**Background**

A firm rents 3D-pen craft boxes to schools and holiday clubs. It needs a set of five wind-up walking robots with pen-drawn shells, to show children what a pen can make and then let them play with it. The sets pass through many hands: figures are overwound, turned by their feet, bent and knocked off desks. The maker moulds small clockwork toys. The shells are drawn by hand by the firm's workshop hosts.

**Goals**

- Five characters that differ clearly in colour, head and arms.
- On one winding a figure walks at least 0.2 m over a level, smooth desk, for at least 15 s, without falling over.
- A six-year-old winds it with finger and thumb, pressing with no more than 3 N each. The feet stay still during winding.
- Winding too far, or turning a foot by hand either way, does no harm.
- A figure still walks after a fall of 0.75 m from a desk.
- Arms and aerials that get bent can be bent back.

**Constraints**

- 5,000 sets a year, each of five complete figures.
- Each figure stands in a storage cell 90 mm wide, 40 mm deep and 120 mm high, with everything that sticks out.
- The set weighs no more than 150 g.
- No batteries, since the boxes are stored for months between rentals.
- Indoor use, dry, at room temperature.
- The firm's pens take common 1.75 mm filament and have a 0.8 mm nozzle. They lay a bead about 1.8 mm wide.
- There is no tooling for the shells beyond paper templates.
- The maker's moulds open straight and have no side cores.

# The design

**What the desk and the children ask**

A set of 150 g allows 30 g a figure, or 0.3 N. That weight rests on one foot at a time, and the spring must lift it at every step. The other loads come from hands: a knob turned too far, a foot forced round, an arm bent.

**One walker under five characters**

1. *One type of walker serves all five figures.* That makes 25,000 identical walkers a year, which justifies moulds. Five walkers, each shaped to its figure, would need five sets of moulds for 5,000 of each. The walker is a round drum of 26.4 mm. The bodies are 27 mm deep inside, which leaves 0.3 mm in front and behind. That is tight for hand work, so the panels must follow their templates.

**Walking without falling sideways**

2. *Two legs hang on cranks set 180° apart.* Each leg has an eye on a crank pin of 1.5 mm throw and a slot on a fixed pin 16 mm above the crankshaft. The foot lifts 2 × 1.5 = 3 mm and rocks asin(1.5/16) = 5.4°. A guide pin at 11 mm would save height but rock the foot 7.8°. At the toe, 14.7 mm in front of the leg, that dips 2.0 mm instead of 1.4 mm, out of a lift of only 3 mm.

3. *Each foot reaches under the middle of the figure.* Plain feet side by side would end 5.7 mm short of the middle, so the figure would topple at each step. Two prongs on each foot, at toe and heel, reach 3.2 mm past the middle. They pass over those of the other foot, by an estimated 1.1 mm, or 0.6 mm with the legs' play taken up. This keeps them to 1.6 × 1.0 mm with rounded tops. With the whole 0.3 N on one tip, the root sees 0.3 × 7.7 / 0.21 = 11 MPa. ABS yields at about 40 MPa, so 1.1 N on a tip would bend it for good. PA6 in room air yields at about the same load but gives about twice as far first, so the feet are PA6. The prongs are probably still too weak for a fall, and must change before release.

**Enough steps from one winding**

4. *Two gear stages lie between spring and cranks.* A crank turn carries the figure an estimated 7 mm. The spring takes 5.5 turns, so cranks driven directly would walk 5.5 × 7 = 39 mm. One stage of 31:10 would give 0.12 m. Adding 26:10 makes 8.06 crank turns to one of the arbor. About 35 of the 44 have torque enough to walk, so the estimate is 0.25 m.

5. *The spring is a steel ribbon of 0.1 × 3 mm.* Lifting takes 0.3 N × 1.5 mm = 0.45 N mm at the cranks, or 0.45 × 8.06 = 3.6 N mm at the arbor. Friction brings that to an estimated 4 to 5 N mm. The spring gives an estimated 9 N mm when tight. Its stress is then 6 × 9 / (3 × 0.1²) = 1,800 MPa, so it takes a set when first wound.

6. *Overwinding slips.* The ribbon's outer hook sits in one of four recesses in the pocket's wall. Wound tight, the ribbon pulls inward more steeply, and the hook jumps to the next recess.

**A pace that lasts 15 seconds**

7. *A rocking pallet sets the pace.* An air vane would be simpler. The last wheel turns three times as fast as the cranks, or 6 turns a second at the wanted pace. A vane of 1 cm² at 8 mm radius then moves at 0.3 m/s and meets ½ × 1.2 × 0.3² × 0.0001 = 5 × 10⁻⁶ N. The surplus torque there is about (9 − 4.5) / 8.06 / 3 = 0.19 N mm, thousands of times what that drag gives at 8 mm. A six-pointed star that must push a weighted pallet aside holds the cranks to an estimated 2 turns a second. The pallet lets the star run either way, so a forced foot turns the train.

**Small fingers and hard knocks**

8. *A ribbed knob of 5.8 mm, with a click inside the main gear.* At 9 N mm a bare 1.5 mm shaft would need 9 / 1.5 = 6 N along its surface from each finger, twice what the finger presses with. The knob needs 9 / 5.8 = 1.6 N. The click rides over ten ratchet teeth as the knob is turned, so the knob doesn't drive the feet. When the fingers let go for a new grip, the feet run. A knock on the knob's end passes through a collar on the arbor and the spring hub to the case wall. A tongue on the housing floor props the arbor from below.

9. *No screws.* The two case halves press together on three pegs. Cranks and housing keep them shut. The drum's arbor slot is open at its lower edge, and the eyes in its lugs are cored from inside, so no mould needs a side core.

**Shells that hold on and bend back**

10. *PETG, drawn flat.* It yields before it breaks. Only teal's neck and the strips round the heads are drawn standing. Panels are 1.5 mm thick: an outline filled by one bead running to and fro. Arms and aerials are slender enough to yield at a few newtons or less.

11. *One stroke locks the shell on.* Snap hooks would depend on hand-drawn edges. Instead, two moulded lugs on the drum pass through slots in the shell's top, and a stroke of 17 × 2.2 mm runs through both eyes. The head then covers it.

12. *The characters differ by what is drawn.* Lime has a box head, an ear and curved arms. Orange has an arched head with one eye. Brown has eyes on stalks. Yellow is one tall arch, and teal has a wide head and straight arms. Orange carries its knob on the other side, so its walker is turned round and it walks backward.

**Making**

- Moulded ABS: housing drum and floor.
- Moulded acetal: case halves, partition, knob, spring hub, intermediate gear, escape wheel, cranks.
- Moulded PA6: main gear, crank gear, click, pallet, legs, feet. Every mesh, and every leg on its pins, pairs nylon with acetal.
- Cold-headed 23MnB4 steel: arbor and crankshaft, 1.5 mm, running in 1.6 mm holes.
- Bought in: hardened spring ribbon, coiled in house; filament.
- Drawn by pen: all shell pieces, joined by seams of fresh filament.
- There are no cables or hoses.

**Assembly**

1. Slide the hub on the arbor. Press the crank gear on its shaft.
2. Into the spring case put arbor, wound spring, escape wheel, pallet and partition.
3. Add crankshaft, intermediate gear, click and main gear, and grease the bearings. Press on the gear case.
4. Press on the knob, with the arbor's far end on an anvil. Add cranks and legs.
5. Set the motor in the housing floor, cement the drum over it, and snap on the feet from below.
6. Lower the drawn body over the drum and lay the locking stroke. Weld on the head and its ornaments. On yellow only the deck goes on first, and the arch follows.

**Check against the brief**

- Five different characters: met.
- 0.2 m and 15 s: to be tested; estimated at 0.25 m and 18 s.
- No falling over: to be tested, with each shell's ornaments on.
- 3 N at the fingers: to be tested; at that pressure, 1.6 N along the rim asks for a friction of just over 0.5 from the ribs. The click's drag comes on top; if the ribs don't grip that well, the knob must be wider.
- Feet still during winding: missed. The click frees them while the knob is turned, but they run each time the fingers let go for a new grip. Before release the train needs a stop that holds it during winding, yet slips when a foot is forced. Still to be worked out are where it grips, how a child sets and frees it, and at what torque it slips: above the 9 / 8.06 = 1.1 N mm that a tight spring gives at the cranks, and below what the gear teeth bear. The model doesn't have this stop.
- Overwinding and forced feet: to be tested.
- Fall of 0.75 m: to be tested, with a miss likely; the prongs are the likeliest to bend. The fall brings 0.3 × 750 = 225 N mm, which a prong yielding at 1.1 N would need 205 mm to absorb. The feet's PA6 springs back from a deeper bend than ABS would, but can't take all of that either. It also gives more under the figure's weight, an estimated 0.4 mm with all of it on one tip, so the prongs' 0.6 mm and the figure's balance must be tested too. The prongs need a root that folds under a blow and springs back, yet carries 0.3 N; the model doesn't have one.
- Arms and aerials bend back: to be tested. The thinnest arm, on brown, yields at about 1.4 N, and teal's coil aerial at less than 1 N.
- Cell of 90 × 40 × 120 mm: met. Teal is widest at 80 mm and tallest at 100 mm; brown is deepest at 34 mm.
- 150 g a set: to be tested; estimated at 115 g. Yellow has the largest shell and should be weighed first.
- No batteries, dry indoor use, straight-opening moulds: met.
- The firm's pens: to be tested; the panels' 1.4 mm outlines, the 1.2 mm beads of teal's arms and the coil aerial's 1.1 mm strokes are thinner than the usual bead. If the pens can't draw them that thin, all three must be redrawn at 1.8 mm.
- Paper templates alone: to be tested; they guide the flat pieces, but nothing holds the strips that are drawn standing. How a host keeps them to their outline is still to be worked out.
- 5,000 sets a year: not shown. Moulds suit the walkers, but the hours of drawing are not costed. Each of the five shells must be timed, and the firm asked whether its hosts have the hours for 25,000 a year.

Two trade-offs remain. Replacing a walker means cutting the head's weld and the locking stroke. Orange walks backward. The miss in winding stays open: until the train has its stop, nothing holds a wound figure but the hand on its knob.

design.py (build123d, millimetres) builds the pieces and their assembly, and ends with product, the parts list, where each made piece names the folder of its shop programs. Its other words: bodies: what moves as one, the first standing still; joins: how the copies of a body hold; joints: a tree, each at 0 in the pose drawn; loops: pins that close a linkage; couples: gears, screws, belts and cables; followers: pushed along until they touch; springs: their two ends; order: each copy with the way it comes from, and how far; show: about six seconds of the product at work; bends: pressed aside as the other moves; yearly: how many are made in a year; spec: the ratings, loads, sizes and flows of such a product; balances: it walks, flies, swims or balances. Part 1 of 2:

FILE: design.py
"""Five wind-up walking robots: one type of moulded clockwork walker under five shells drawn with a 3D pen."""
import functools
import math

from build123d import *


# A figure stands on z = 0, faces -y and has its left foot at +x. In the motor, X runs backward, Y up and
# Z along the shafts, from the middle of the crankshaft.

FIGURES = {"lime": (-25, 144, 10, "left"), "orange": (31, 144, 15, "left"), "brown": (-57, 1, 25, "right"), "yellow": (0, 2, 31, "left"), "teal": (57, -4, 29, "left")}
FACING_BACK = ["orange"]  # its shell sits the other way round, with the knob on its left, so it walks backward
SHOW_STRIDES = 2

LIME, ORANGE, BROWN, YELLOW, TEAL = "#a9cb3c plastic", "#ea7f1e plastic", "#55281d plastic", "#e6c51e plastic", "#2ea577 plastic"
RED, BLUE, GREEN, PURPLE, BLACK = "#cf1f2a plastic", "#2d429b plastic", "#2f8f55 plastic", "#3d2a85 plastic", "#1c1c1c plastic"
WHITE, WALKER_WHITE, NATURAL = "#f0ece0 plastic", "#e9e6ec plastic", "#e8e4da plastic"

# Gear train, 8.06 crank turns to one of the arbor. Teeth that don't mesh stand 0.5 apart at their tips, and
# wheels that overlap stand further apart than their end play adds up to
MODULE, PRESSURE_ANGLE, SHIFT, BACKLASH, ROOT_FLARE = 0.3, 20, 0.3, 0.06, 0.06
MAIN_TEETH, PINION_TEETH, MIDDLE_TEETH, CRANK_TEETH, ESCAPE_TEETH = 31, 10, 26, 24, 8
WHEEL_FACE, WHEEL_GAP, END_PLAY = 1.3, 0.3, 0.1
SHAFT_D, PIVOT_D, PIVOT_L, SLEEVE_D, HUB_D, CRANK_HUB_D = 1.5, 1.2, 1.8, 3.0, 2.4, 3.6
PLAY, MOULDED_PLAY = 0.1, 0.15  # running clearance on a steel shaft and on a moulded one, on the diameter
SLIP, GRIP = 0.05, 0.05  # clearance of what is slid on, and interference of what is pressed on
LEAD_IN = 0.3
CRANK_Y, CRANK_Z = 1.7, 15.1
ARBOR_AT = (-5.5, 4.8)
ESCAPE_WAY, PALLET_WAY, PALLET_DISTANCE = 8, 80, 4.3

# The arbor's collar and the squares beside it; the crankshaft's seat, and the depth of the flats on its ends
SQUARE, SQUARE_R, ARBOR_COLLAR_D = 1.6, 0.2, 2.8
SEAT_D, SEAT_L, FLAT = 2, 1.9, 0.3

# Ratchet in the main gear, and its click
MAIN_WEB, MAIN_FACE = 0.8, 2.0
RATCHET_TEETH, RATCHET_TIP_R, RATCHET_ROOT_R = 10, 3.05, 3.4
CLICK_R, CLICK_ARM, CLICK_SWEEP, CLICK_FACE, CLICK_PLAY, CLICK_HUB_D = 2.65, 0.55, 140, 1.15, 0.03, 3.5

# Escapement, which holds the cranks to about two turns a second. It runs either way, so that a foot that is forced
# turns the train, and with its centres 0.25 off. Dry nylon on acetal has a friction of 0.3, and it would lock itself only at 0.55
STAR_TEETH, STAR_POINT_R, STAR_TIP_R, STAR_VALLEY_R, STAR_ROOT, STAR_FACE = 6, 3.05, 0.15, 1.2, 0.3, 1.5
STAR_LEAD = 2  # teeth of the pinion by which the star is set on, to stand free of the pallet at mid swing
ENTRY_NOSE = [(-3.4, -1.8), (-3.4, -2.6), (-1.5, -2.45), (-1.5, -0.9)]  # corners about the pallet's pin
LEAVING_NOSE = [(1.4, -0.9), (1.6, -2.5), (3.1, -2.5), (3.1, -1.7)]
NOSE_R, PALLET_HUB_D, PALLET_NECK = 0.1, 2.5, 1.6
BOB_D, BOB_REACH, BOB_WAY, PALLET_SWING = 4.6, 11.5, 113.5, 13.3

# Mainspring: 3.8 N mm as drawn, and 9 N mm tight on its hub, where it takes its set. Walking takes 4 to 5 N mm,
# so one winding gives about 35 crank turns, 0.25 m and 18 s
RIBBON_T = 0.1
RIBBON_W, COIL_PITCH, PACKED_COILS = 3, 0.22, 9
SPRING_HUB_D, HUB_PLAY, NOTCH_W, POCKET_D = 4.4, 0.02, 0.5, 11.7
OPEN_COIL, SPRING_TURN = 3.1, 25  # where the inner coil passes over the tab; the turn at which spring and hub stand
HOOK_R, TAB_L, HOOK_BEND, HOOK_TAIL = 0.5, 0.3, 105, 0.2
RECESSES, RECESS_DEPTH, RECESS_FLOOR, RECESS_RAMP = 4, 0.9, 0.6, 22
WINDING_TURNS, PRELOAD_TURNS = 5.5, 3.5

# Motor case
CASE_FRONT, CASE_BACK, CASE_BOTTOM, CASE_TOP, CASE_HALF, CASE_CHAMFER = -12.2, 8.8, -4.9, 20, 5.8, 0.4
CASE_OUTLINE = [(CASE_FRONT, CASE_BOTTOM, 4.5), (CASE_BACK, CASE_BOTTOM, 4.5), (CASE_BACK, CASE_TOP, 2.5), (-3, CASE_TOP, 2.5), (-3, 15.7, 1.5), (CASE_FRONT, 10.2, 6)]
BOB_ROOM = [(7.8, 19, 1.5), (-2, 19, 1.5)]  # its sides bank the pallet's swing
GEAR_ROOM = [(-11, 0.9, 2), (-6.1, -4, 2), (3.3, -4, 0.6), (3.9, -2.1, 0.6), (7.8, -1.6, 1), *BOB_ROOM, (-2, 11.6, 1.5), (-7.7, 11.6, 0.6), (-11, 9.4, 4)]
ESCAPE_ROOM = [(1.7, -2.4, 2), (7.8, -2.4, 2.5), *BOB_ROOM, (-2, 11, 0.6), (1.15, 8.8, 1), (1.15, 2, 1), (1.7, 1, 1)]
NOSE_WINDOW_Y, NOSE_WINDOW_H = 3, 3.8
WALL, RIB, DRAFT, ROOT_CHAMFER = 1.0, 1.0, 0.6, 0.2
PARTITION_Z, PARTITION_T, MIDDLE_BOSS_D, ESCAPE_BOSS_D = 0.8, 0.8, 2.7, 3.2
PEGS_AT, PEG_D, PEG_GRIP, PEG_CRUSH = [(-9.6, -2.6), (5, -3.45), (-4.3, 13.2)], 1.2, 2.4, 0.1
CORING_AT, CORING_L, CORING_W = (-3.4, -3), 8.4, 1.8
GUIDE_RISE, GUIDE_D, GUIDE_SHOULDER_D = 16, 2.0, 3.4

# Cranks and legs
THROW, CRANK_D, CRANK_T, CRANK_BORE, CRANK_PIN_D = 1.5, 5.4, 2.2, 1.8, 2
LEG_T, LEG_W, LEG_PLAY, TENON_W, TENON_L = 1.6, 5, 0.2, 4, 3.2
BARB, BARB_L, BARB_SLOPE, SPLIT_W, SPLIT_L = 0.4, 1.4, 65, 1.2, 8.5

# Housing
DRUM_D, DRUM_BOTTOM, RIM_D, RIM_H, RIM_CHAMFER = 26.4, 9, 27.6, 1.4, 0.4
DRUM_TOP, DRUM_SHOULDER = 43.5, 4
FLOOR_T, SPIGOT_H, LEG_SLOT_L = 1.2, 1.5, 11.4
ARBOR_SLOT, SLOT_TAPER, TONGUE_T, FORK_Y, FORK_H = 2.2, 1.2, 2, 6.2, 3
LEG_RIB_SPAN, LEG_RIB_GAP = 3.6, 0.35  # the ribs' draft closes the gap to 0.12 at the leg's top
LUG_SPAN, LUG, LUG_TAPER, LUG_PLAY, LUG_EYE_W = 11, (1.5, 5.2, 4.4), 3, 0.2, 2.4

# Feet. The welt runs on into the prongs, which pass each other with 1.1 to spare, and with 0.6 when the legs' play is taken up
FOOT_L, SHOE_INNER, TOE_X, WAIST_AT, HEEL_X = 26, 5.7, 17.8, (15.2, 2.5), 17
FOOT_CORNER_R, WAIST_R, WELT_W, WELT_T, WELT_EDGE_R = 5, 18, 1.4, 1.0, 0.55
SHOE_H, SHOE_R, SHOE_LEAN = 5.2, 3, 5
PRONG_PAST, PRONG_W, PRONG_ROOT_R = 3.2, 1.6, 1.2

# Knob
KNOB_END, KNOB_D, KNOB_L, KNOB_RIBS, KNOB_RIB_H = 26, 5.8, 5.5, 20, 0.2
COLLAR_D, COLLAR_L, DIMPLE_D, DIMPLE_H = 4.4, 2, 2.4, 0.8
KNOB_BORE = 5

# Pen work. A panel lies flat side down on z = 0: an outline, filled by one bead that runs to and fro.
BEAD, BEAD_GAP, BEAD_R, RIM_W, RIM_R, CORNER_R = 1.8, 0.1, 0.75, 1.4, 0.65, 0.8
PANEL_T, GROOVE = 1.5, 0.5
PATCH_T, DISC_T, STROKE_T = 1.0, 1.1, 1.8
SEAM_W, SEAM_T, STITCH, STITCH_PITCH, STITCHES = 2.2, 2.0, (3.8, 2.4), 3.9, {"lime": 7, "orange": 15, "yellow": 13}
ROOT_D, ROOT_T, ROOT_SUNK, STEM_LAND_D = 5, 2.2, 0.6, 5.8
TACK, TACK_T = (17, 2.2), 1.5

# The body that four of the figures share
BODY_W, BODY_D, BODY_H = 32, 30, 30
BODY_TOP = DRUM_TOP + PANEL_T
BODY_BOTTOM = BODY_TOP - BODY_H
SHAFT_SLOT_W, SHAFT_SLOT_H, SHAFT_SLOT_Y = 7, 9, -2.2
SHOULDER_Z, SHOULDER_PATCH = 37, (8, 9)

# Round ornaments: domes as diameter and height, discs as diameter
DOT, PUPIL, BOSS = (3.1, 2.2), (4.2, 2.0), (5.4, 2.8)
DISC_4, DISC_5, DISC_6, DISC_7, DISC_9, DISC_12 = 4, 5, 6, 7.2, 8.8, 11.8
TOOTH_W, TOOTH_L = 2.3, 6
KEY_LOOP_D, KEY_EYE_D, KEY_SPAN, KEY_RISE, KEY_STEM = 8.6, 4.8, 7.4, 8, 2.4

# Lime figure; places on a face are (x, z)
LIME_NECK, LIME_HEAD, LIME_HEAD_Y = (27, 17, 3.5), (31, 19, 23), -2
LIME_EYES, LIME_MOUTH, LIME_MOUTH_AT = [(-6.8, 63.5), (6.8, 63.5)], (19.8, 4.6), (0, 55.5)
LIME_BAR, LIME_BAR_AT, ZIGZAG_W = (13.5, 4.6), (0, 37.4), 2.2
ZIGZAG = [(0, 33.8), (0, 31), (3.9, 31), (3.9, 26.9), (-1.3, 26.9), (-1.3, 22.3), (3.8, 22.3)]
LIME_EAR_Z, EAR_AERIAL, EAR_AERIAL_W = 61, [(-1, 0), (1.8, 0), (1.8, -6)], 1.7
LIME_ARM, LIME_ARM_W, LIME_ARM_SWINGS = [(-1.5, -0.4), (4.4, 1.8), (7.2, 6.4)], 2, (45, 5)
LIME_CLAW_AT, LIME_CLAW_R, LIME_CLAW_ARC = (4, 10.3), 3.9, (-120, 145)

# Orange figure
ORANGE_HEAD, ORANGE_EYE, ORANGE_KEY_Y = (30, 27, 24), (0, 57), 5
ORANGE_OVAL, ORANGE_OVAL_AT, ORANGE_DOTS = (15, 11), (0, 31.3), [(k * 5.3, 21.6) for k in (-1, 0, 1)]
CONE_D, CONE_TIP_D, CONE_H, CONE_ANGLE = 6.4, 3, 3.8, 48
ORANGE_ARM, ORANGE_ARM_LEAN, ORANGE_ARM_SWINGS, FIST_D = (2, 8), 58, (-140, -110), 5.6

# Brown figure
BROWN_HEAD, BROWN_CHIN_W, BROWN_CROWN_R, FACE_RIM_W = (29.5, 26, 30.5), 24, 11, 2.1
BROWN_MOUTH, BROWN_MOUTH_AT, BROWN_TEETH = (17.5, 5.5), (0, 51), [(-4.4 + 3.8 * k, 51.2) for k in range(4)]
BROWN_SPOTS = [(5.6, 68.5), (7.6, 63.4)]
STALK_ANGLE, STALK_Y, STALK_W, STALK_L, STALK_EYE_D = 21, 3, 2.4, 15, 11.5
BROWN_KEY_Y, BROWN_KEY_Z = 4, 58
CONTROL_PANEL, CONTROL_PANEL_AT, BROWN_DIAL, BROWN_DIAL_AT = (17.6, 10.4), (0, 30), (8, 6.5), (-3.6, 30)
BROWN_BUTTONS = {"orange": [(2.8, 32.2), (6.4, 27.8)], "brown": [(6.4, 32.2), (2.8, 27.8)]}
BROWN_ARM, BROWN_ARM_LEAN, BROWN_ARM_SWINGS = (1.6, 12.5), 55, (-62, 15)
MITTEN, MITTEN_ROLLS = (6, 4.4), (180, 200)

# Yellow figure
YELLOW_BODY, YELLOW_CROWN_R, YELLOW_EYES = (35, 30, 59), 15, [(-5.5, 61.5), (5.5, 61.5)]
GRILLE, GRILLE_AT, YELLOW_TEETH = (29, 9.8), (0, 49), [((k - 2.5) * 4.5, 49) for k in range(6)]
BAND_H, BAND_Z, SIDE_BAND_W, BAND_T = 11.5, 37.5, 25, 1.2
DIAL_AT, DIAL_R, DIAL_BEADS, DIAL_STEP, DIAL_HUB_AT = (0, 23), (3.3, 7.4), 7, 25, (0, 22)
AERIAL_Y, AERIAL_DOME, DOME_TOP_D, DIAMOND, DIAMOND_RISE, DIAMOND_W = 3, (10, 4), 6, 7, 8.5, 2.2
YELLOW_SHOULDER, YELLOW_UPPER_ARM, YELLOW_FOREARM, YELLOW_ARM_T = (7.6, 9.5), (4.2, 6.5), (5, 7.5), 2
YELLOW_SHOULDER_AT, YELLOW_ARM_SWINGS, YELLOW_ARM_OUT = (4, 38.5), (42, -15), 6
CLAW_R, CLAW_W, CLAW_WRIST, CLAW_ARC = 5.2, 2.4, 2.6, 230

# Teal figure
TEAL_NECK, TEAL_HEAD_D = (22, 25, 3.7), 25
TEAL_HEAD = [(11, 0), (11, 3.3), (17.5, 9.8), (17.5, 21.5), (9.5, 27.5)]  # its left half, from the neck up
TEAL_SMALL_EYE, TEAL_LARGE_EYE, TEAL_DOTS = (-6.6, 65.5), (4.6, 66.5), [(k * 5.25, 56) for k in range(-2, 3)]
TEAL_EAR_Z, TEAL_FRAME, TEAL_WINDOW, TEAL_FRAME_AT = 63, (17.5, 11.3), (10, 6.4), (0, 32.2)
TEAL_BUTTONS = [(k * 4.9, 21.6) for k in (-1, 0, 1)]
TEAL_ARM, TEAL_HAND = (2.5, 16.5), (4.6, 5.6)
COIL_W, COIL_WAY, COIL_ROOT_D = 1.1, 126, 3.4
COIL_STEM = [(0, 0.3), (1.8, 1.3), (5, 1.5), (5.6, 3.6), (7.6, 5), (7.9, 7.4), (10, 8.2), (10.6, 10.4), (12.8, 11.4), (12.6, 14.6), (14.6, 15.6), (15, 18)]
COIL_LOOPS = [(7, 3.6), (8.5, 3.2), (11, 3.3), (12, 4)]  # length and width; each leaves every second corner of the stem


def polar(radius, angle, about=(0, 0)):
    return (about[0] + radius * math.cos(math.radians(angle)), about[1] + radius * math.sin(math.radians(angle)))


def bearing(start, end):
    return math.degrees(math.atan2(end[1] - start[1], end[0] - start[0]))


def centres(wheel, pinion):
    return MODULE * (wheel + pinion) / 2


CRANK_AT, GUIDE_AT = (0, 0), (0, GUIDE_RISE)
FIRST_STAGE, SECOND_STAGE = centres(MAIN_TEETH, PINION_TEETH), centres(MIDDLE_TEETH, PINION_TEETH)
SPAN = math.hypot(*ARBOR_AT)
MIDDLE_AT = polar(SECOND_STAGE, bearing(CRANK_AT, ARBOR_AT) - math.degrees(math.acos((SPAN**2 + SECOND_STAGE**2 - FIRST_STAGE**2) / (2 * SPAN * SECOND_STAGE))))
ESCAPE_AT = polar(centres(CRANK_TEETH, ESCAPE_TEETH), ESCAPE_WAY)
PALLET_AT = polar(PALLET_DISTANCE, PALLET_WAY, ESCAPE_AT)
ARBOR_Y, ARBOR_Z = CRANK_Y + ARBOR_AT[0], CRANK_Z + ARBOR_AT[1]

# Planes along the shafts, from the knob's side
CASE_INSIDE = CASE_HALF - WALL
MAIN_Z = -CASE_INSIDE + END_PLAY
CLICK_Z = MAIN_Z + MAIN_FACE - CLICK_FACE
MIDDLE_Z = MAIN_Z + MAIN_FACE + WHEEL_GAP
CRANK_WHEEL_Z = MIDDLE_Z + WHEEL_FACE + WHEEL_GAP
SPRING_FACE = PARTITION_Z + PARTITION_T
RIBBON_Z = (SPRING_FACE + CASE_INSIDE - RIBBON_W) / 2
WRAP_R = SPRING_HUB_D / 2 + HUB_PLAY + RIBBON_T / 2
TAB_END = WRAP_R - HOOK_R - TAB_L
STAR_Z = SPRING_FACE + END_PLAY
ESCAPE_PINION_Z, MIDDLE_HUB_END = CRANK_WHEEL_Z - END_PLAY, CRANK_WHEEL_Z
ARBOR_COLLAR_Z, SEAT_END = PARTITION_Z - END_PLAY, SPRING_FACE - END_PLAY
HUB_SQUARE_END = RIBBON_Z + RIBBON_W - END_PLAY
SHAFT_END = CASE_HALF + LEAD_IN  # pivots stand out of the case by their chamfers
HOOK_AT = (0, -(POCKET_D - RIBBON_T) / 2 - HOOK_R)
CRANK_X = CASE_HALF + END_PLAY
LEG_X = CRANK_X + CRANK_T + END_PLAY
ARBOR_START = -(KNOB_END - KNOB_L - COLLAR_L + KNOB_BORE)
CRANKSHAFT_END = CRANK_X + CRANK_BORE
DRUM_EDGE = DRUM_BOTTOM + RIM_H
EYE_Z = CRANK_Z - THROW  # from the sole to the leg's eye
BASE = (Align.CENTER, Align.CENTER, Align.MIN)
HANGING = (Align.CENTER, Align.CENTER, Align.MAX)


def level(z):
    return Plane.XY.offset(z)


def facing_down(at, z):
    return Location((*at, z), (180, 0, 0))


def top_edges(builder):
    return builder.edges().group_by(Axis.Z)[-1]


def bottom_edges(builder):
    return builder.edges().group_by(Axis.Z)[0]


# ---------------------------------------------------------------- the walker


def gear_outline(teeth, z, pinion=False):
    """Involute teeth, the first on +X. Pinions are shifted out; wheels are shifted in, carry the backlash, and flare at their roots."""
    shift, thinning = (SHIFT, 0) if pinion else (-SHIFT, BACKLASH)
    angle, pitch_r = math.radians(PRESSURE_ANGLE), MODULE * teeth / 2
    base_r, tip_r, root_r = pitch_r * math.cos(angle), pitch_r + MODULE * (1 + shift), pitch_r - MODULE * (1.25 - shift)

    def half_tooth(r):
        roll = math.acos(min(base_r / r, 1))
        return math.degrees((math.pi / 2 + 2 * shift * math.tan(angle) - thinning / MODULE) / teeth + math.tan(angle) - angle - math.tan(roll) + roll)

    flank = [root_r if pinion else base_r, (base_r + tip_r) / 2, tip_r]
    half_root = half_tooth(root_r) + (0 if pinion else math.degrees(ROOT_FLARE / root_r))
    with BuildSketch(level(z)) as outline:
        with BuildLine():
            for k in range(teeth):
                at = 360 * k / teeth
                for side in (-1, 1):
                    ThreePointArc(*(polar(r, at + side * half_tooth(r)) for r in flank))
                    if not pinion:
                        Line(polar(root_r, at + side * half_root), polar(base_r, at + side * half_tooth(base_r)))
                Line(*(polar(tip_r, at + side * half_tooth(tip_r)) for side in (-1, 1)))
                Line(polar(root_r, at + half_root), polar(root_r, at + 360 / teeth - half_root))
        make_face()
    return outline.sketch


def rounded_outline(corners, z=0):
    """A polygon through corners (x, y, radius)."""
    with BuildSketch(level(z)) as outline:
        with BuildLine():
            FilletPolyline(*(corner[:2] for corner in corners), radius=[corner[2] for corner in corners], close=True)
        make_face()
    return outline.sketch


def drafted(outline, height, edge):
    """An outline drawn up (or down) along Z, narrowing by the mould's draft and chamfered at its far edge."""
    with BuildPart() as prism:
        extrude(outline, abs(height), dir=(0, 0, height))
        sides = [f for f in prism.faces() if abs(f.normal_at().Z) < 0.5]
        draft(sides, Plane((0, 0, outline.center().Z), z_dir=(0, 0, height)), DRAFT)
        chamfer(top_edges(prism) if height > 0 else bottom_edges(prism), edge)
    return prism.part


def guide_pin():
    """The shouldered pin on which a leg's slot rides, standing on z = 0."""
    with BuildPart() as pin:
        Cylinder(GUIDE_SHOULDER_D / 2, LEG_X - END_PLAY - CASE_HALF, align=BASE)
        Cylinder(GUIDE_D / 2, LEG_X + LEG_T + LEAD_IN - CASE_HALF, align=BASE)
        chamfer(top_edges(pin), LEAD_IN)
    return pin.part


def bore(diameter, depth=None):
    """Cuts a hole with its lead-in, downward from each present location."""
    CounterSinkHole(diameter / 2, diameter / 2 + LEAD_IN, depth, counter_sink_angle=90)


def pocket_outline():
    """The spring's pocket. Each recess in its wall has a face that leans over the spring's hook, and a ramp that leads the hook in."""
    draft_room = RIBBON_W * math.tan(math.radians(DRAFT))
    radius, lip, lean = POCKET_D / 2 + draft_room, HOOK_R - RIBBON_T / 2 - draft_room, 90 - HOOK_BEND
    touch = polar(lip, lean, HOOK_AT)
    foot = polar((radius + RECESS_DEPTH + touch[1]) / math.cos(math.radians(lean)), -HOOK_BEND, touch)
    with BuildSketch() as recess:
        Polygon(polar(WALL, 180 - HOOK_BEND, touch), foot, (foot[0] + RECESS_FLOOR, foot[1]), polar(radius - PLAY, RECESS_RAMP - 90), align=None)
    with BuildSketch() as outline:
        Circle(radius)
        with PolarLocations(0, RECESSES, SPRING_TURN):
            add(recess.sketch)
        fillet([v for v in outline.vertices() if math.hypot(v.X, v.Y) < radius + HUB_PLAY and 0 < (bearing((0, 0), (v.X, v.Y)) - SPRING_TURN) % (360 / RECESSES) < RECESS_RAMP / 2], lip)
    return Pos(*ARBOR_AT, SPRING_FACE) * outline.sketch


def nose_window():
    """The gap in the spring case's back wall into which the pallet's leaving nose swings."""
    with BuildPart() as window:
        with BuildSketch(level(SPRING_FACE)):
            with Locations((CASE_BACK, NOSE_WINDOW_Y)):
                Rectangle(4 * WALL, NOSE_WINDOW_H)
        extrude(amount=CASE_INSIDE - SPRING_FACE, taper=DRAFT)
    return window.part


def case_form(face, side):
    """The outside of a case, from its open face to its wall on this side."""
    return drafted(rounded_outline(CASE_OUTLINE, face), side * CASE_HALF - face, CASE_CHAMFER)


def make_spring_case():
    depth = CASE_INSIDE - SPRING_FACE
    with BuildPart() as case:
        add(case_form(SPRING_FACE, 1))
        add(drafted(rounded_outline(ESCAPE_ROOM, SPRING_FACE), depth, ROOT_CHAMFER), mode=Mode.SUBTRACT)
        add(nose_window(), mode=Mode.SUBTRACT)
        extrude(pocket_outline(), depth, dir=(0, 0, 1), taper=DRAFT, mode=Mode.SUBTRACT)
        with BuildSketch(level(SPRING_FACE)):  # cores out the thick edge under the pocket
            with Locations(CORING_AT):
                SlotOverall(CORING_L, CORING_W)
        extrude(amount=depth, taper=DRAFT, mode=Mode.SUBTRACT)
        with Locations(*((*at, SPRING_FACE) for at in PEGS_AT)):
            Cylinder(PEG_D / 2, PARTITION_T + PEG_GRIP, align=HANGING)
        chamfer(bottom_edges(case), LEAD_IN)
        with Locations((*PALLET_AT, SPRING_FACE)):
            Cylinder(PIVOT_D / 2, depth, align=BASE)
        chamfer(case.edges(Select.LAST).group_by(Axis.Z)[0], LEAD_IN)
        with Locations((*GUIDE_AT, CASE_HALF)):
            add(guide_pin())
        for at, z, diameter in ((ARBOR_AT, CASE_INSIDE, SHAFT_D + PLAY), (CRANK_AT, SPRING_FACE, SHAFT_D + PLAY), (ESCAPE_AT, CASE_INSIDE, PIVOT_D + MOULDED_PLAY)):
            with Locations(facing_down(at, z)):
                bore(diameter)
    return case.part


def make_gear_case():
    boss_top = ESCAPE_PINION_Z - END_PLAY
    with BuildPart() as case:
        add(case_form(PARTITION_Z, -1))
        add(drafted(rounded_outline(GEAR_ROOM, PARTITION_Z), -(CASE_INSIDE + PARTITION_Z), ROOT_CHAMFER), mode=Mode.SUBTRACT)
        with BuildSketch(level(PARTITION_Z)):  # six-sided holes, whose flats the round pegs crush
            with Locations(*PEGS_AT):
                RegularPolygon((PEG_D - PEG_CRUSH) / 2, 6, major_radius=False)
        extrude(amount=-(PEG_GRIP + WALL / 2), mode=Mode.SUBTRACT)
        with Locations(*((*at, PARTITION_Z) for at in PEGS_AT)):
            Cone(0, PEG_D / 2 + LEAD_IN, PEG_D / 2 + LEAD_IN, align=HANGING, mode=Mode.SUBTRACT)
        with BuildSketch(level(boss_top)):  # a boss that reaches up to the escape wheel's short pivot
            with Locations(ESCAPE_AT):
                Circle(ESCAPE_BOSS_D / 2)
        extrude(amount=-(CASE_INSIDE + boss_top), taper=-DRAFT)
        with Locations(facing_down(GUIDE_AT, -CASE_HALF)):
            add(guide_pin())
        for at, z, diameter in ((ARBOR_AT, -CASE_INSIDE, SLEEVE_D + MOULDED_PLAY), (MIDDLE_AT, -CASE_INSIDE, SHAFT_D + MOULDED_PLAY),
                                (CRANK_AT, -CASE_INSIDE, SHAFT_D + PLAY), (ESCAPE_AT, boss_top, PIVOT_D + MOULDED_PLAY)):
            with Locations((*at, z)):
                bore(diameter)
    return case.part


def make_partition():
    pinion_d, boss_h = MODULE * (ESCAPE_TEETH + 2 + 2 * SHIFT), PARTITION_Z - MIDDLE_HUB_END - END_PLAY
    holes = [(ARBOR_AT, ARBOR_COLLAR_D + 4 * PLAY), (CRANK_AT, CRANK_HUB_D + 4 * PLAY), (ESCAPE_AT, pinion_d + 4 * PLAY)]
    with BuildPart() as plate:
        extrude(rounded_outline(CASE_OUTLINE), PARTITION_T, dir=(0, 0, 1))
        for at, diameter in holes + [(at, PEG_D + PLAY) for at in PEGS_AT]:
            with Locations((*at, PARTITION_T)):
                bore(diameter)
        with Locations((*MIDDLE_AT, 0)):  # bearing of the intermediate gear
            Cylinder(MIDDLE_BOSS_D / 2, boss_h, align=HANGING)
        with Locations(facing_down(MIDDLE_AT, -boss_h)):
            bore(PIVOT_D + MOULDED_PLAY)
    return plate.part


def spring_crossings():
    """Where the ribbon's middle crosses its Y axis, half turn by half turn from the hub outward."""
    outer_r = (POCKET_D - RIBBON_T) / 2
    packed = [(-1) ** (k + 1) * (outer_r - COIL_PITCH * (PACKED_COILS - k / 2)) for k in range(2 * PACKED_COILS + 1)]
    return [-WRAP_R, OPEN_COIL, *packed]


def hook_tip(side=0):
    return polar(HOOK_TAIL, -HOOK_BEND, polar(HOOK_R - side, 90 - HOOK_BEND, HOOK_AT))


def make_mainspring():
    """Its inner tab lies in the hub's notch, and its outer hook in a recess of the pocket's wall. The hook holds while the ribbon
    pulls within 25 degrees of the wall. Wound tight, it pulls at 50, so the hook jumps to the next recess, and nothing is overwound."""
    crossings, sides = spring_crossings(), (-RIBBON_T / 2, RIBBON_T / 2)
    with BuildPart() as spring:
        with BuildSketch():
            with BuildLine():
                for side in sides:
                    Line((HOOK_R + side, TAB_END), (HOOK_R + side, WRAP_R - HOOK_R))
                    CenterArc((0, WRAP_R - HOOK_R), HOOK_R + side, 0, 90)
                    CenterArc((0, 0), WRAP_R + side, 90, 180)
                    for start, end in zip(crossings, crossings[1:]):
                        CenterArc((0, (start + end) / 2), abs(end - start) / 2 + side, 90 if start > end else -90, 180)
                    CenterArc(HOOK_AT, HOOK_R - side, 90 - HOOK_BEND, HOOK_BEND)
                    Line(polar(HOOK_R - side, 90 - HOOK_BEND, HOOK_AT), hook_tip(side))
                Line(*((HOOK_R + side, TAB_END) for side in sides))
                Line(*(hook_tip(side) for side in sides))
            make_face()
        extrude(amount=RIBBON_W)
    return spring.part


def square_bore(length, turn=0):
    """The room for one of the arbor's squares, from its lead-in at z = 0 upward."""
    with BuildPart() as room:
        with BuildSketch() as section:
            RectangleRounded(SQUARE + SLIP, SQUARE + SLIP, SQUARE_R, rotation=turn)
        extrude(amount=length)
        extrude(section.sketch.moved(Pos(0, 0, LEAD_IN)), -LEAD_IN, taper=-45)
    return room.part


def make_spring_hub():
    """Slid on the arbor's square, free of strain; the notch stands over a flat, where the wall is thickest."""
    knee = HOOK_R - RIBBON_T / 2 - HUB_PLAY
    with BuildPart() as hub:
        with BuildSketch() as outline:
            Circle(SPRING_HUB_D / 2)
            with Locations((knee + NOTCH_W / 2, TAB_END - 2 * PLAY + SPRING_HUB_D / 2)):
                SlotOverall(SPRING_HUB_D, NOTCH_W, rotation=90, mode=Mode.SUBTRACT)
            fillet(outline.vertices().sort_by(Axis.Y)[-1], knee)
        extrude(amount=RIBBON_W)
        add(square_bore(RIBBON_W, -SPRING_TURN), mode=Mode.SUBTRACT)
    return hub.part


def make_arbor():
    """Knurled under the knob. The click's square, the hub's square and the collar between them, which takes a knock on the knob."""
    with BuildPart() as arbor:
        with Locations((0, 0, ARBOR_START)):
            Cylinder(SHAFT_D / 2, SHAFT_END - ARBOR_START, align=BASE)
        chamfer(arbor.edges().filter_by(GeomType.CIRCLE), LEAD_IN)
        with BuildSketch(level(CLICK_Z)):
            RectangleRounded(SQUARE, SQUARE, SQUARE_R)
        extrude(amount=HUB_SQUARE_END - CLICK_Z)
        with Locations((0, 0, ARBOR_COLLAR_Z)):
            Cylinder(ARBOR_COLLAR_D / 2, RIBBON_Z - ARBOR_COLLAR_Z, align=BASE)
    return arbor.part


def make_crankshaft():
    """A knurled seat for the crank gear, and flats on opposite sides of its ends that set the cranks 180 degrees apart."""
    with BuildPart() as shaft:
        Cylinder(SHAFT_D / 2, 2 * CRANKSHAFT_END)
        chamfer(shaft.edges().filter_by(GeomType.CIRCLE), LEAD_IN)
        with Locations((0, 0, SEAT_END)):
            Cylinder(SEAT_D / 2, SEAT_L, align=HANGING)
        with Locations(*((0, -side * (SHAFT_D - FLAT), side * CRANKSHAFT_END) for side in (-1, 1))):
            Box(SHAFT_D, SHAFT_D, 2 * CRANK_BORE, mode=Mode.SUBTRACT)
    return shaft.part


def ratchet_outline(z):
    """The hollow in the main gear: its steep faces meet a click that turns anticlockwise."""
    step = 360 / RATCHET_TEETH
    with BuildSketch(level(z)) as outline:
        with BuildLine():
            for k in range(RATCHET_TEETH):
                ThreePointArc(polar(RATCHET_TIP_R, (k - 1) * step), polar((RATCHET_TIP_R + RATCHET_ROOT_R) / 2, (k - 0.5) * step), polar(RATCHET_ROOT_R, k * step))
                Line(polar(RATCHET_ROOT_R, k * step), polar(RATCHET_TIP_R, k * step))
        make_face()
    return outline.sketch


def make_main_gear():
    with BuildPart() as gear:
        extrude(gear_outline(MAIN_TEETH, 0), MAIN_FACE, dir=(0, 0, 1))
        extrude(ratchet_outline(MAIN_WEB), MAIN_FACE, mode=Mode.SUBTRACT)
        Cylinder(SLEEVE_D / 2, SHAFT_END + MAIN_Z, align=HANGING)
        chamfer(bottom_edges(gear), LEAD_IN)
        with Locations((0, 0, MAIN_WEB)):
            bore(SHAFT_D + PLAY)
    return gear.part


def make_click():
    """Two springy arms; their noses lie unbent in the ratchet's teeth, so that the nylon doesn't creep,
    ride over them in winding and push them in running, when the teeth's tips back the arms.
    Its long hub slides over the knob's knurl untouched, onto the arbor's square and up to the collar."""
    inner, outer, nose = CLICK_R - CLICK_ARM / 2, CLICK_R + CLICK_ARM / 2, RATCHET_ROOT_R - CLICK_PLAY
    length = ARBOR_COLLAR_Z - CLICK_Z
    with BuildPart() as click:
        with BuildSketch():
            for turn in (0, 180):
                root, knee = turn - CLICK_SWEEP, turn - 40
                with BuildLine():
                    ThreePointArc(polar(outer, root), polar(outer, (root + knee) / 2), polar(outer, knee))
                    Polyline(polar(outer, knee), polar(nose - 0.1, turn - 9), polar(nose, turn - 0.5), polar(outer + 0.05, turn - 0.5), polar(inner, knee + 5))
                    ThreePointArc(polar(inner, knee + 5), polar(inner, (root + knee) / 2), polar(inner, root))
                    Line(polar(inner, root), polar(outer, root))
                make_face()
                with Locations(polar(outer / 2, root)):
                    SlotOverall(outer, 1.5 * CLICK_ARM, rotation=root)
            Circle(CLICK_HUB_D / 2)
        extrude(amount=CLICK_FACE)
        with BuildSketch(level(CLICK_FACE)):
            Circle(CLICK_HUB_D / 2)
        extrude(amount=length - CLICK_FACE, taper=DRAFT)
        with Locations(facing_down((0, 0), length)):
            add(square_bore(length), mode=Mode.SUBTRACT)
    return click.part


def make_intermediate_gear():
    with BuildPart() as gear:
        for diameter, end in ((SHAFT_D, -SHAFT_END), (PIVOT_D, SPRING_FACE - 2 * END_PLAY)):
            with Locations((0, 0, (MIDDLE_Z + end) / 2)):
                Cylinder(diameter / 2, abs(end - MIDDLE_Z))
        chamfer(top_edges(gear) + bottom_edges(gear), LEAD_IN)
        extrude(gear_outline(PINION_TEETH, MAIN_Z, pinion=True), MIDDLE_Z - MAIN_Z, dir=(0, 0, 1))
        extrude(gear_outline(MIDDLE_TEETH, MIDDLE_Z), WHEEL_FACE, dir=(0, 0, 1))
        with Locations((0, 0, MIDDLE_Z)):
            Cylinder(HUB_D / 2, MIDDLE_HUB_END - MIDDLE_Z, align=BASE)
    return gear.part


def make_crank_gear():
    """Its pinion slides over the shaft; its hub is pressed on the seat as far as the step in the bore."""
    start = MIDDLE_Z - END_PLAY
    with BuildPart() as gear:
        extrude(gear_outline(PINION_TEETH, start, pinion=True), CRANK_WHEEL_Z - start, dir=(0, 0, 1))
        extrude(gear_outline(CRANK_TEETH, CRANK_WHEEL_Z), WHEEL_FACE, dir=(0, 0, 1))
        with Locations((0, 0, CRANK_WHEEL_Z)):
            Cylinder(CRANK_HUB_D / 2, SEAT_END - CRANK_WHEEL_Z, align=BASE)
        Hole((SHAFT_D + SLIP) / 2)
        with Locations((0, 0, SEAT_END)):
            bore(SEAT_D - GRIP, SEAT_L)
    return gear.part


def make_escape_wheel():
    with BuildPart() as wheel:
        with Locations((0, 0, SHAFT_END)):
            Cylinder(PIVOT_D / 2, SHAFT_END - ESCAPE_PINION_Z + PIVOT_L, align=HANGING)
        chamfer(wheel.edges().filter_by(GeomType.CIRCLE), LEAD_IN)
        extrude(gear_outline(ESCAPE_TEETH, ESCAPE_PINION_Z, pinion=True), STAR_Z - ESCAPE_PINION_Z, dir=(0, 0, 1))
        with BuildSketch(level(STAR_Z)) as star:
            Polygon(*(polar(STAR_VALLEY_R if k % 2 else STAR_POINT_R, 180 * k / STAR_TEETH) for k in range(2 * STAR_TEETH)), align=None)
            fillet(star.vertices().sort_by_distance((0, 0))[STAR_TEETH:], STAR_TIP_R)
            chamfer(star.vertices().sort_by_distance((0, 0))[:STAR_TEETH], STAR_ROOT)
        extrude(amount=STAR_FACE)
        with Locations((0, 0, STAR_Z)):
            Cylinder(HUB_D / 2, CASE_INSIDE - END_PLAY - STAR_Z, align=BASE)
    return wheel.part


def make_pallet():
    """An anchor over one and a half teeth of the star, which lies on -Y and turns clockwise. Each tooth pushes a nose out by
    a face that reaches past the teeth's circle at full swing, so that no corner meets a flank; the bob's inertia sets the pace."""
    thickness = CASE_INSIDE - END_PLAY - STAR_Z
    with BuildPart() as pallet:
        with BuildSketch() as outline:
            Polygon(*ENTRY_NOSE, *LEAVING_NOSE, (0, PALLET_NECK), align=None)
            fillet([outline.vertices().sort_by_distance(tip)[0] for tip in (ENTRY_NOSE[2], LEAVING_NOSE[1])], NOSE_R)
            Circle(PALLET_HUB_D / 2)
            with Locations(polar(BOB_REACH, BOB_WAY)):
                Circle(BOB_D / 2)
                Rectangle(BOB_REACH, PALLET_NECK, rotation=BOB_WAY, align=(Align.MAX, Align.CENTER))
        extrude(amount=thickness)
        with Locations((0, 0, thickness)):
            bore(PIVOT_D + MOULDED_PLAY)
    return pallet.part


def make_crank():
    """Pressed on until the shaft's end meets the floor of its bore, whose flat lies toward the pin."""
    with BuildPart() as crank:
        Cylinder(CRANK_D / 2, CRANK_T, align=BASE)
        with Locations((0, -THROW, CRANK_T)):
            Cylinder(CRANK_PIN_D / 2, LEG_T + END_PLAY, align=BASE)
        chamfer(top_edges(crank), LEAD_IN)
        with BuildSketch():
            Circle((SHAFT_D - GRIP) / 2)
            split(bisect_by=Plane.XZ.offset((SHAFT_D - GRIP) / 2 - FLAT), keep=Keep.BOTTOM)
        extrude(amount=CRANK_BORE, mode=Mode.SUBTRACT)
        chamfer(crank.faces().sort_by(Axis.Z)[0].inner_wires()[0].edges(), LEAD_IN)
    return crank.part


def make_leg():
    """An eye for the crank pin at the origin, a slot for the guide pin above it, a split tenon below whose barbs snap under the foot's socket."""
    top, shoulder = GUIDE_RISE + THROW + 2 * PLAY + LEG_W / 2, SHOE_H - EYE_Z
    catch = shoulder - TENON_L - PLAY
    with BuildPart() as leg:
        with BuildSketch() as outline:
            with Locations((0, shoulder)):
                Rectangle(LEG_W, top - shoulder, align=(Align.CENTER, Align.MIN))
                Rectangle(TENON_W, shoulder - catch, align=(Align.CENTER, Align.MAX))
            fillet(outline.vertices().group_by(Axis.Y)[-1], LEG_W / 2 - PLAY)
            with Locations((0, catch)):
                Trapezoid(TENON_W + 2 * BARB, BARB_L, BARB_SLOPE, rotation=180, align=(Align.CENTER, Align.MIN))
            with Locations((0, catch - BARB_L)):
                SlotOverall(2 * SPLIT_L, SPLIT_W, rotation=90, mode=Mode.SUBTRACT)
            Circle((CRANK_PIN_D + MOULDED_PLAY) / 2, mode=Mode.SUBTRACT)
            with Locations((0, GUIDE_RISE)):
                SlotCenterToCenter(2 * THROW + 4 * PLAY, GUIDE_D + MOULDED_PLAY, rotation=90, mode=Mode.SUBTRACT)
        extrude(amount=LEG_T / 2, both=True)
        chamfer([edge for wire in leg.faces().sort_by(Axis.Z)[0].inner_wires() for edge in wire.edges()], LEAD_IN)
    return leg.part


def sole_outline(z, inset=0):
    """A left sole, drawn on well past its inner edge."""
    half = FOOT_L / 2
    with BuildSketch(level(z)) as outline:
        with BuildLine():
            FilletPolyline((-half, -half), (TOE_X, -half), WAIST_AT, (HEEL_X, half), (-half, half),
                           radius=[FOOT_CORNER_R, FOOT_CORNER_R, WAIST_R, FOOT_CORNER_R, FOOT_CORNER_R], close=True)
        make_face()
        if inset:
            offset(amount=-inset)
    return outline.sketch


def shoe_form(wall):
    """The domed shoe (wall = 0) or the hollow under it, cut off along the inner side."""
    start = WELT_T / 2 if not wall else 0
    with BuildPart() as shoe:
        extrude(sole_outline(start, WELT_W + wall), SHOE_H - wall - start, taper=SHOE_LEAN)
        fillet(top_edges(shoe), SHOE_R - wall)
        split(bisect_by=Plane.YZ.offset(SHOE_INNER + wall).rotated((0, 1, 0)))
    return shoe.part


def make_left_foot():
    socket = (LEG_X + LEG_T / 2, CRANK_Y)
    with BuildPart() as foot:
        with BuildSketch() as sole:
            add(sole_outline(0))
            split(bisect_by=Plane.YZ.offset(SHOE_INNER))
            with Locations((SHOE_INNER / 2, 0)), GridLocations(0, FOOT_L - PRONG_W, 1, 2):
                SlotOverall(SHOE_INNER + 2 * PRONG_PAST, PRONG_W)
            fillet([v for v in sole.vertices() if abs(v.X - SHOE_INNER) < PLAY and abs(v.Y) < FOOT_L / 2 - PLAY], PRONG_ROOT_R)
        extrude(amount=WELT_T)
        fillet(top_edges(foot), WELT_EDGE_R)
        add(shoe_form(0))
        add(shoe_form(WALL), mode=Mode.SUBTRACT)
        with BuildSketch(level(SHOE_H - TENON_L)):  # socket for the leg's tenon
            with Locations((socket[0] - RIB / 2, socket[1])):
                Rectangle(LEG_T + 3 * RIB, TENON_W + 2 * RIB)
        extrude(amount=TENON_L - WALL / 2)
        with BuildSketch():  # it grips the tenon both ways, so that the foot doesn't rock
            with Locations(socket):
                Rectangle(LEG_T - GRIP, TENON_W - GRIP)
        extrude(amount=SHOE_H, mode=Mode.SUBTRACT)
        chamfer(foot.edges(Select.LAST).group_by(Axis.Z)[-1], LEAD_IN)
    return foot.part


def make_right_foot():
    with BuildPart() as foot:
        add(make_left_foot())
        mirror(about=Plane.YZ, mode=Mode.REPLACE)
    return foot.part


def make_housing_floor():
    """The rolled rim under the drum, from z = 0. Its frame."""
    spigot = DRUM_D / 2 - WALL - PLAY
    with BuildPart() as floor:
        Cylinder(RIM_D / 2, RIM_H, align=BASE)
        fillet(top_edges(floor), (RIM_D - DRUM_D) / 2)
        chamfer(bottom_edges(floor), RIM_CHAMFER)
        with BuildSketch(level(RIM_H)):  # a frame whose ends enter the drum, and whose cheeks take the motor between them
            Circle(spigot)
            Rectangle(2 * (CASE_HALF + PLAY + FLOOR_T), DRUM_D, mode=Mode.INTERSECT)
        extrude(amount=SPIGOT_H)
        with BuildSketch(level(FLOOR_T)):
            Circle(spigot - WALL)
            Rectangle(2 * (CASE_HALF + PLAY), DRUM_D, mode=Mode.INTERSECT)
        extrude(amount=RIM_H + SPIGOT_H, mode=Mode.SUBTRACT)
        chamfer(top_edges(floor), LEAD_IN)
        with BuildSketch(level(RIM_H)):  # a tongue that shuts the drum's slot, and props the arbor against a knock
            with Locations((-DRUM_D / 2, ARBOR_Y)):
                Rectangle(2 * TONGUE_T, ARBOR_SLOT + 2 * PLAY)
            Circle(DRUM_D / 2 - PLAY, mode=Mode.INTERSECT)
        extrude(amount=ARBOR_Z - ARBOR_SLOT / 2 - DRUM_EDGE, taper=SLOT_TAPER)
        with BuildSketch():  # slots that guide the legs against leaning and twisting
            with Locations((0, CRANK_Y)), GridLocations(2 * LEG_X + LEG_T, 0, 2, 1):
                RectangleRounded(LEG_T + LEG_PLAY, LEG_SLOT_L, 2 * LEAD_IN)
        extrude(amount=RIM_H, mode=Mode.SUBTRACT)
        chamfer(floor.edges(Select.LAST).group_by(Axis.Z)[-1], LEAD_IN)
    return floor.part


def drum_form(wall):
    """The drum (wall = 0) or the room in it, from its lower edge at z = 0."""
    radius, height, shoulder = DRUM_D / 2 - wall, DRUM_TOP - DRUM_EDGE - wall, DRUM_SHOULDER - wall / 2
    narrowed = radius - (height - shoulder) * math.tan(math.radians(DRAFT))
    with BuildPart() as drum:
        with BuildSketch(Plane.XZ):
            Polygon((0, 0), (radius, 0), (narrowed, height - shoulder), (narrowed - shoulder, height), (0, height), align=None)
        revolve(axis=Axis.Z)
    return drum.part


def drum_ribs():
    """Two webs, notched for the motor, that hold it down, upright and shut, and a pair of ribs beside each leg that keep it upright on its pins."""
    foot, seat, reach = BODY_BOTTOM - DRUM_EDGE, CRANK_Z + CASE_TOP + PLAY - DRUM_EDGE, LEG_X + LEG_T + LEG_RIB_GAP
    leg_ribs = [(foot, (side * DRUM_D / 2, CRANK_Y + end * LEG_RIB_SPAN / 2), (DRUM_D - 2 * reach, RIB)) for side in (-1, 1) for end in (-1, 1)]
    with BuildPart() as ribs:
        for start, at, size in ((foot, (0, 0), (RIB, DRUM_D)), (seat - FORK_H, (0, FORK_Y), (DRUM_D, RIB)), *leg_ribs):
            with BuildSketch(level(start)):
                with Locations(at):
                    Rectangle(*size)
            extrude(amount=DRUM_TOP - DRUM_EDGE, taper=-DRAFT)
        with BuildSketch(level(seat)):
            Rectangle(2 * (CASE_HALF + PLAY), CASE_BACK - CASE_FRONT + 2 * PLAY)
        extrude(amount=-seat, taper=-DRAFT, mode=Mode.SUBTRACT)
        chamfer([edge for end in ribs.faces().filter_by(Plane.XY) if end.center().Z < seat - PLAY for edge in end.edges() if edge.length < RIB + PLAY], 2 * LEAD_IN)
        add(drum_form(WALL / 2), mode=Mode.INTERSECT)
    return ribs.part


def drum_lugs():
    """Two lugs on the drum's top that centre and square the shell by the slots in its deck."""
    with BuildPart() as lugs:
        with BuildSketch(level(DRUM_TOP - DRUM_EDGE)):
            with GridLocations(LUG_SPAN, 0, 2, 1):
                Rectangle(*LUG[:2])
        extrude(amount=LUG[2], taper=LUG_TAPER)
        chamfer(top_edges(lugs), LEAD_IN)
    return lugs.part


def arbor_way():
    """The slot in the drum's side that lets it down over the arbor."""
    with BuildPart() as way:
        with BuildSketch(Plane.YZ.offset(-DRUM_D / 2)) as slot:
            with Locations((ARBOR_Y, 0)):
                Trapezoid(ARBOR_SLOT + 5 * PLAY, ARBOR_Z + ARBOR_SLOT / 2 - DRUM_EDGE, 90 - SLOT_TAPER, align=(Align.CENTER, Align.MIN))
            fillet(slot.vertices().group_by(Axis.Y)[-1], ARBOR_SLOT / 2 - PLAY)
        extrude(amount=3 * WALL)
    return way.part


def make_housing_drum():
    with BuildPart() as drum:
        add(drum_form(0))
        add(drum_form(WALL), mode=Mode.SUBTRACT)
        Cone(DRUM_D / 2 - WALL + LEAD_IN, DRUM_D / 2 - WALL - LEAD_IN, 2 * LEAD_IN, align=BASE, mode=Mode.SUBTRACT)
        add(drum_ribs())
        add(drum_lugs())
        with BuildSketch(level(DRUM_TOP - DRUM_EDGE + PANEL_T + TACK_T)):  # the lugs' eyes, cored from inside the drum
            with GridLocations(LUG_SPAN, 0, 2, 1):
                Rectangle(LUG_EYE_W, LUG_EYE_W)
        extrude(amount=-(TACK_T + PANEL_T + 2 * WALL), taper=-DRAFT, mode=Mode.SUBTRACT)
        add(arbor_way(), mode=Mode.SUBTRACT)
    return drum.part


def knob_outline(z, radius):
    step = 360 / KNOB_RIBS
    with BuildSketch(level(z)) as outline:
        Polygon(*(polar(radius - KNOB_RIB_H * sunk, (k + at) * step) for k in range(KNOB_RIBS) for sunk, at in ((1, 0), (0, 0.3), (0, 0.7))), align=None)
    return outline.sketch


def make_knob():
    with BuildPart() as knob:
        loft([knob_outline(COLLAR_L, KNOB_D / 2), knob_outline(COLLAR_L + KNOB_L, KNOB_D / 2 - PLAY)], ruled=True)
        Cylinder(COLLAR_D / 2, COLLAR_L, align=BASE)
        chamfer(bottom_edges(knob), LEAD_IN)
        with Locations(facing_down((0, 0), 0)):
            bore(SHAFT_D - GRIP, KNOB_BORE)
        with Locations((0, 0, COLLAR_L + KNOB_L)):
            Cylinder(DIMPLE_D / 2, DIMPLE_H, align=HANGING, mode=Mode.SUBTRACT)
    return knob.part


# ---------------------------------------------------------------- pen work


def box(size, at=(0, 0), radius=CORNER_R):
    """The corners (x, y, radius) of a rectangle, anticlockwise."""
    return [(at[0] + i * size[0] / 2, at[1] + j * size[1] / 2, radius) for i, j in ((-1, -1), (1, -1), (1, 1), (-1, 1))]


def oval(size, at=(0, 0)):
    return box(size, at, min(size) / 2 - BEAD_GAP)


def arch(size, bottom, radius, foot=None):
    """The outline of a round-topped head of this width, depth and height."""
    half, foot, top = size[0] / 2, (foot or size[0]) / 2, bottom + size[2]
    return [(-foot, bottom, CORNER_R), (foot, bottom, CORNER_R), (half, top, radius), (-half, top, radius)]


def inset(corners, by):
    """The same outline, so much further in."""
    moved = []
    for before, (x, y, radius), after in zip(corners[-1:] + corners[:-1], corners, corners[1:] + corners[:1]):
        coming = bearing(before, (x, y))
        turn = (bearing((x, y), after) - coming + 180) % 360 - 180
        moved.append((*polar(by / math.cos(math.radians(turn / 2)), coming + 90 + turn / 2, (x, y)), max(radius - math.copysign(1, turn) * by, BEAD_GAP)))
    return moved


def circle(diameter, at=(0, 0)):
    with BuildSketch() as outline:
        with Locations(at):
            Circle(diameter / 2)
    return outline.sketch


def ring(outer, *inner):
    with BuildSketch() as outline:
        add(outer)
        add(inner, mode=Mode.SUBTRACT)
    return outline.sketch


def stroke(points, width):
    """What one stroke of the pen through these points covers."""
    with BuildSketch() as outline:
        with BuildLine():
            FilletPolyline(*points, radius=width / 2 + BEAD_GAP)
            offset(amount=width / 2)
        make_face()
    return outline.sketch


def raised(outline, height, radius):
    """An outline laid down to this height, its upper edges run round."""
    with BuildPart() as bead:
        extrude(outline, height, dir=(0, 0, 1))
        fillet(top_edges(bead), radius)
    return bead.part

def filling(corners):
    """The bead that fills an outline, running up and down, and the radius of its crown."""
    outline = rounded_outline(corners)
    field, border = outline.bounding_box(), [[edge @ (k / 16) for k in range(17)] for edge in outline.edges()]
    count = 2 * round(field.size.X / BEAD / 2)
    pitch = field.size.X / count
    half = (pitch - BEAD_GAP) / 2

    def reach(k):
        """Between which heights the turn from run k to the next may have its middle."""
        x = field.min.X + (k + 1) * pitch
        spans = [[a.Y + (b.Y - a.Y) * (at - a.X) / (b.X - a.X) for edge in border for a, b in zip(edge, edge[1:]) if (a.X <= at) != (b.X <= at)]
                 for at in (x - 0.6 * pitch, x + 0.6 * pitch)]
        return max(map(min, spans)) + 0.95 * pitch, min(map(max, spans)) - 0.95 * pitch

    turns = [reach(k) for k in range(count - 1)]
    ends = [turns[0][0] - pitch / 2, *(turn[1 - k % 2] for k, turn in enumerate(turns)), turns[-1][0] - pitch / 2]
    with BuildSketch() as bead:
        with BuildLine():
            for k in range(count):
                x = field.min.X + (k + 0.5) * pitch
                for side in (-half, half):
                    Line((x + side, ends[k]), (x + side, ends[k + 1]))
                    if k < count - 1:
                        CenterArc((x + pitch / 2, ends[k + 1]), pitch / 2 + side, 180 * (k % 2), 180)
            CenterArc((field.min.X + pitch / 2, ends[0]), half, 180, 180)
            CenterArc((x, ends[-1]), half, 180, 180)
        make_face()
    return bead.sketch, min(half - BEAD_GAP / 2, BEAD_R + BEAD_GAP / 2)


def panel(corners):
    """A traced panel: its outline, and the bead that fills it."""
    beads, radius = filling(inset(corners, RIM_W + BEAD_GAP))
    with BuildPart() as piece:
        extrude(rounded_outline(inset(corners, RIM_W / 2)), PANEL_T - GROOVE, dir=(0, 0, 1))
        add(raised(ring(rounded_outline(corners), rounded_outline(inset(corners, RIM_W))), PANEL_T, RIM_R))
        add(raised(beads, PANEL_T, radius))
    return piece.part


def seamed(corners, runs=(), stitches=0):
    """A panel with the pen's seams on it: straight runs across it, each a length and a height, and a row of stitches over the top of its rim."""
    with BuildPart() as piece:
        add(panel(corners))
        for length, z in runs:
            add(raised(rounded_outline(oval((length, SEAM_W), (0, z))), SEAM_T, BEAD_R + BEAD_GAP))
        if stitches:
            rim = rounded_outline(inset(corners, STITCH[1] / 2 + 2 * BEAD_GAP)).wire()
            crown, step = rim.param_at_point((0, rim.bounding_box().max.Y)), STITCH_PITCH / rim.length
            row = [(crown + (k - (stitches - 1) / 2) * step) % 1 for k in range(stitches)]
            with Locations(*(Location(rim @ at, (0, 0, rim.tangent_angle_at(at))) for at in row)):
                add(raised(rounded_outline(oval(STITCH)), SEAM_T, STITCH[1] / 2 - 2 * BEAD_GAP))
    return piece.part


def ribbed(corners, height):
    """A patch of beads without a rim."""
    beads, radius = filling(corners)
    with BuildPart() as piece:
        extrude(rounded_outline(inset(corners, GROOVE)), height - GROOVE, dir=(0, 0, 1))
        add(raised(beads, height, radius))
    return piece.part


def round_land(diameter, at=(0, 0)):
    return circle(diameter + 2 * BEAD_GAP, at)


def land(corners):
    return rounded_outline(inset(corners, -BEAD_GAP))


def cut_seats(wall, seats):
    """Flats among a hood's beads, each an outline on its own plane, where the pen melts an ornament in"""
    with BuildPart() as piece:
        add(wall)
        for place, outline in seats:
            extrude(place * outline, PANEL_T, dir=Plane(place).z_dir, mode=Mode.SUBTRACT)
    return piece.part


def fluted_wall(corners, depth, closed=False):
    """A strip bent round an outline, with its beads across it; it stands on its edge. Unless closed, it ends at the outline's foot."""
    foot = corners[0][1]
    corners = corners if closed else [(x, y - 2 * BEAD * (y == foot), r) for x, y, r in corners]
    middle = rounded_outline(inset(corners, BEAD / 2)).wire()
    count = round(middle.length / (BEAD + BEAD_GAP))
    with BuildPart() as wall:
        with BuildSketch():
            add(rounded_outline(inset(corners, GROOVE)))
            with Locations(*(at for at in (middle @ (k / count) for k in range(count)) if closed or at.Y > foot + BEAD / 3)):
                Circle(BEAD / 2)
            add(rounded_outline(inset(corners, PANEL_T)), mode=Mode.SUBTRACT)
            if not closed:
                split(bisect_by=Plane((0, foot, 0), z_dir=(0, 1, 0)))
        extrude(amount=depth)
    return wall.part


def ringed_wall(corners, depth, seams_above):
    """Flat strips round an outline, with their beads along it and a seam at each upper corner; it stands on its edge."""
    count = round(depth / BEAD)
    pitch = depth / count
    with BuildPart() as wall:
        with BuildSketch(Plane((0, corners[0][1], 0), x_dir=(0, 1, 0), z_dir=(1, 0, 0))):
            with BuildLine():
                for k in range(count):
                    ThreePointArc((GROOVE, k * pitch), (0, (k + 0.5) * pitch), (GROOVE, (k + 1) * pitch))
                Polyline((GROOVE, depth), (PANEL_T, depth), (PANEL_T, 0), (GROOVE, 0))
            make_face()
        with BuildLine():
            start = (0, corners[0][1])
            first = next(k for k, corner in enumerate(corners) if corner[0] > 0)
            lap = corners[first:] + corners[:first]
            FilletPolyline(start, *(corner[:2] for corner in lap), (-1, start[1]), radius=[corner[2] for corner in lap])
            Line((-1, start[1]), start)
        sweep()
        with Locations(*(corner[:2] for corner in inset(corners, SEAM_W / 2 - GROOVE / 2) if corner[1] > seams_above)):
            Cylinder(SEAM_W / 2, depth, align=BASE)
    return wall.part


def dome(diameter, height):
    return raised(circle(diameter), height, min(diameter / 2, height) - BEAD_GAP)


def disc(diameter):
    return raised(circle(diameter), DISC_T, RIM_R)


def heap(diameter, top_diameter, height):
    """A cone that the pen winds up, turn on turn."""
    turns = round(height / PANEL_T)
    with BuildPart() as cone:
        for k in range(turns):
            add(raised(circle(diameter + (top_diameter - diameter) * k / (turns - 1)), height * (k + 1) / turns, height / turns - 2 * BEAD_GAP))
    return cone.part


def rooted(piece, diameter=ROOT_D):
    """A stroke that leaves the origin along X, with the foot into which it spreads at its weld."""
    with BuildPart() as stem:
        add(piece)
        add(raised(circle(diameter, (-ROOT_SUNK, 0)), ROOT_T, PANEL_T))
    return trimmed(stem.part, ((0, 0), 0))


def trimmed(piece, *planes):
    """A piece cut square where it is welded on: each plane as a point and the bearing in which the piece stays."""
    with BuildPart() as kept:
        add(piece)
        for at, way in planes:
            split(bisect_by=Plane((*at, 0), z_dir=(*polar(1, way), 0)))
    return kept.part


def rod(width, length, lean):
    """A straight arm along X, with its root cut so that it leaves the shoulder at this angle."""
    with BuildSketch() as outline:
        Rectangle(3 * length, width)
    with BuildPart() as arm:
        add(raised(outline.sketch, width, width / 2 - BEAD_GAP))
        chamfer(bottom_edges(arm), width / 5)
    return trimmed(arm.part, ((0, 0), -lean), ((-width / 4, 0), 0), ((length, 0), 180))


def strands(size, count, height):
    """A limb of beads side by side, along +X from x = 0 and square at both ends."""
    pitch = size[0] / count
    with BuildPart() as limb:
        with Locations((size[1] / 2, 0)):
            Box(size[1], size[0] - pitch, height - GROOVE, align=BASE)
        for k in range(count):
            add(raised(rounded_outline(box((size[1], pitch - BEAD_GAP / 2), (size[1] / 2, (k + 0.5) * pitch - size[0] / 2), 0.45 * pitch)), height, 0.4 * pitch))
    return limb.part


def shaft_slot(y):
    return rounded_outline(box((SHAFT_SLOT_W, 2 * SHAFT_SLOT_H), (y, BODY_BOTTOM), SHAFT_SLOT_W / 3))


# Outlines of the bodies and heads, in the figure's x and z, or y and z for the body's sides
BODY_FACE = box((BODY_W, BODY_H), (0, (BODY_BOTTOM + BODY_TOP) / 2))
BODY_SIDE = box((BODY_D - 2 * PANEL_T, BODY_H - PANEL_T), (0, (BODY_BOTTOM + DRUM_TOP) / 2))
LIME_CHIN, TEAL_CHIN, YELLOW_TOP = BODY_TOP + LIME_NECK[2], BODY_TOP + TEAL_NECK[2], BODY_BOTTOM + YELLOW_BODY[2]
LIME_FACE = box(LIME_HEAD[::2], (0, LIME_CHIN + LIME_HEAD[2] / 2), BEAD)
ORANGE_CROWN_R = ORANGE_HEAD[0] / 2 - BEAD_GAP
ORANGE_FACE = arch(ORANGE_HEAD, BODY_TOP, ORANGE_CROWN_R)
BROWN_FACE = arch(BROWN_HEAD, BODY_TOP, BROWN_CROWN_R, BROWN_CHIN_W)
YELLOW_FACE = arch(YELLOW_BODY, BODY_BOTTOM, YELLOW_CROWN_R)
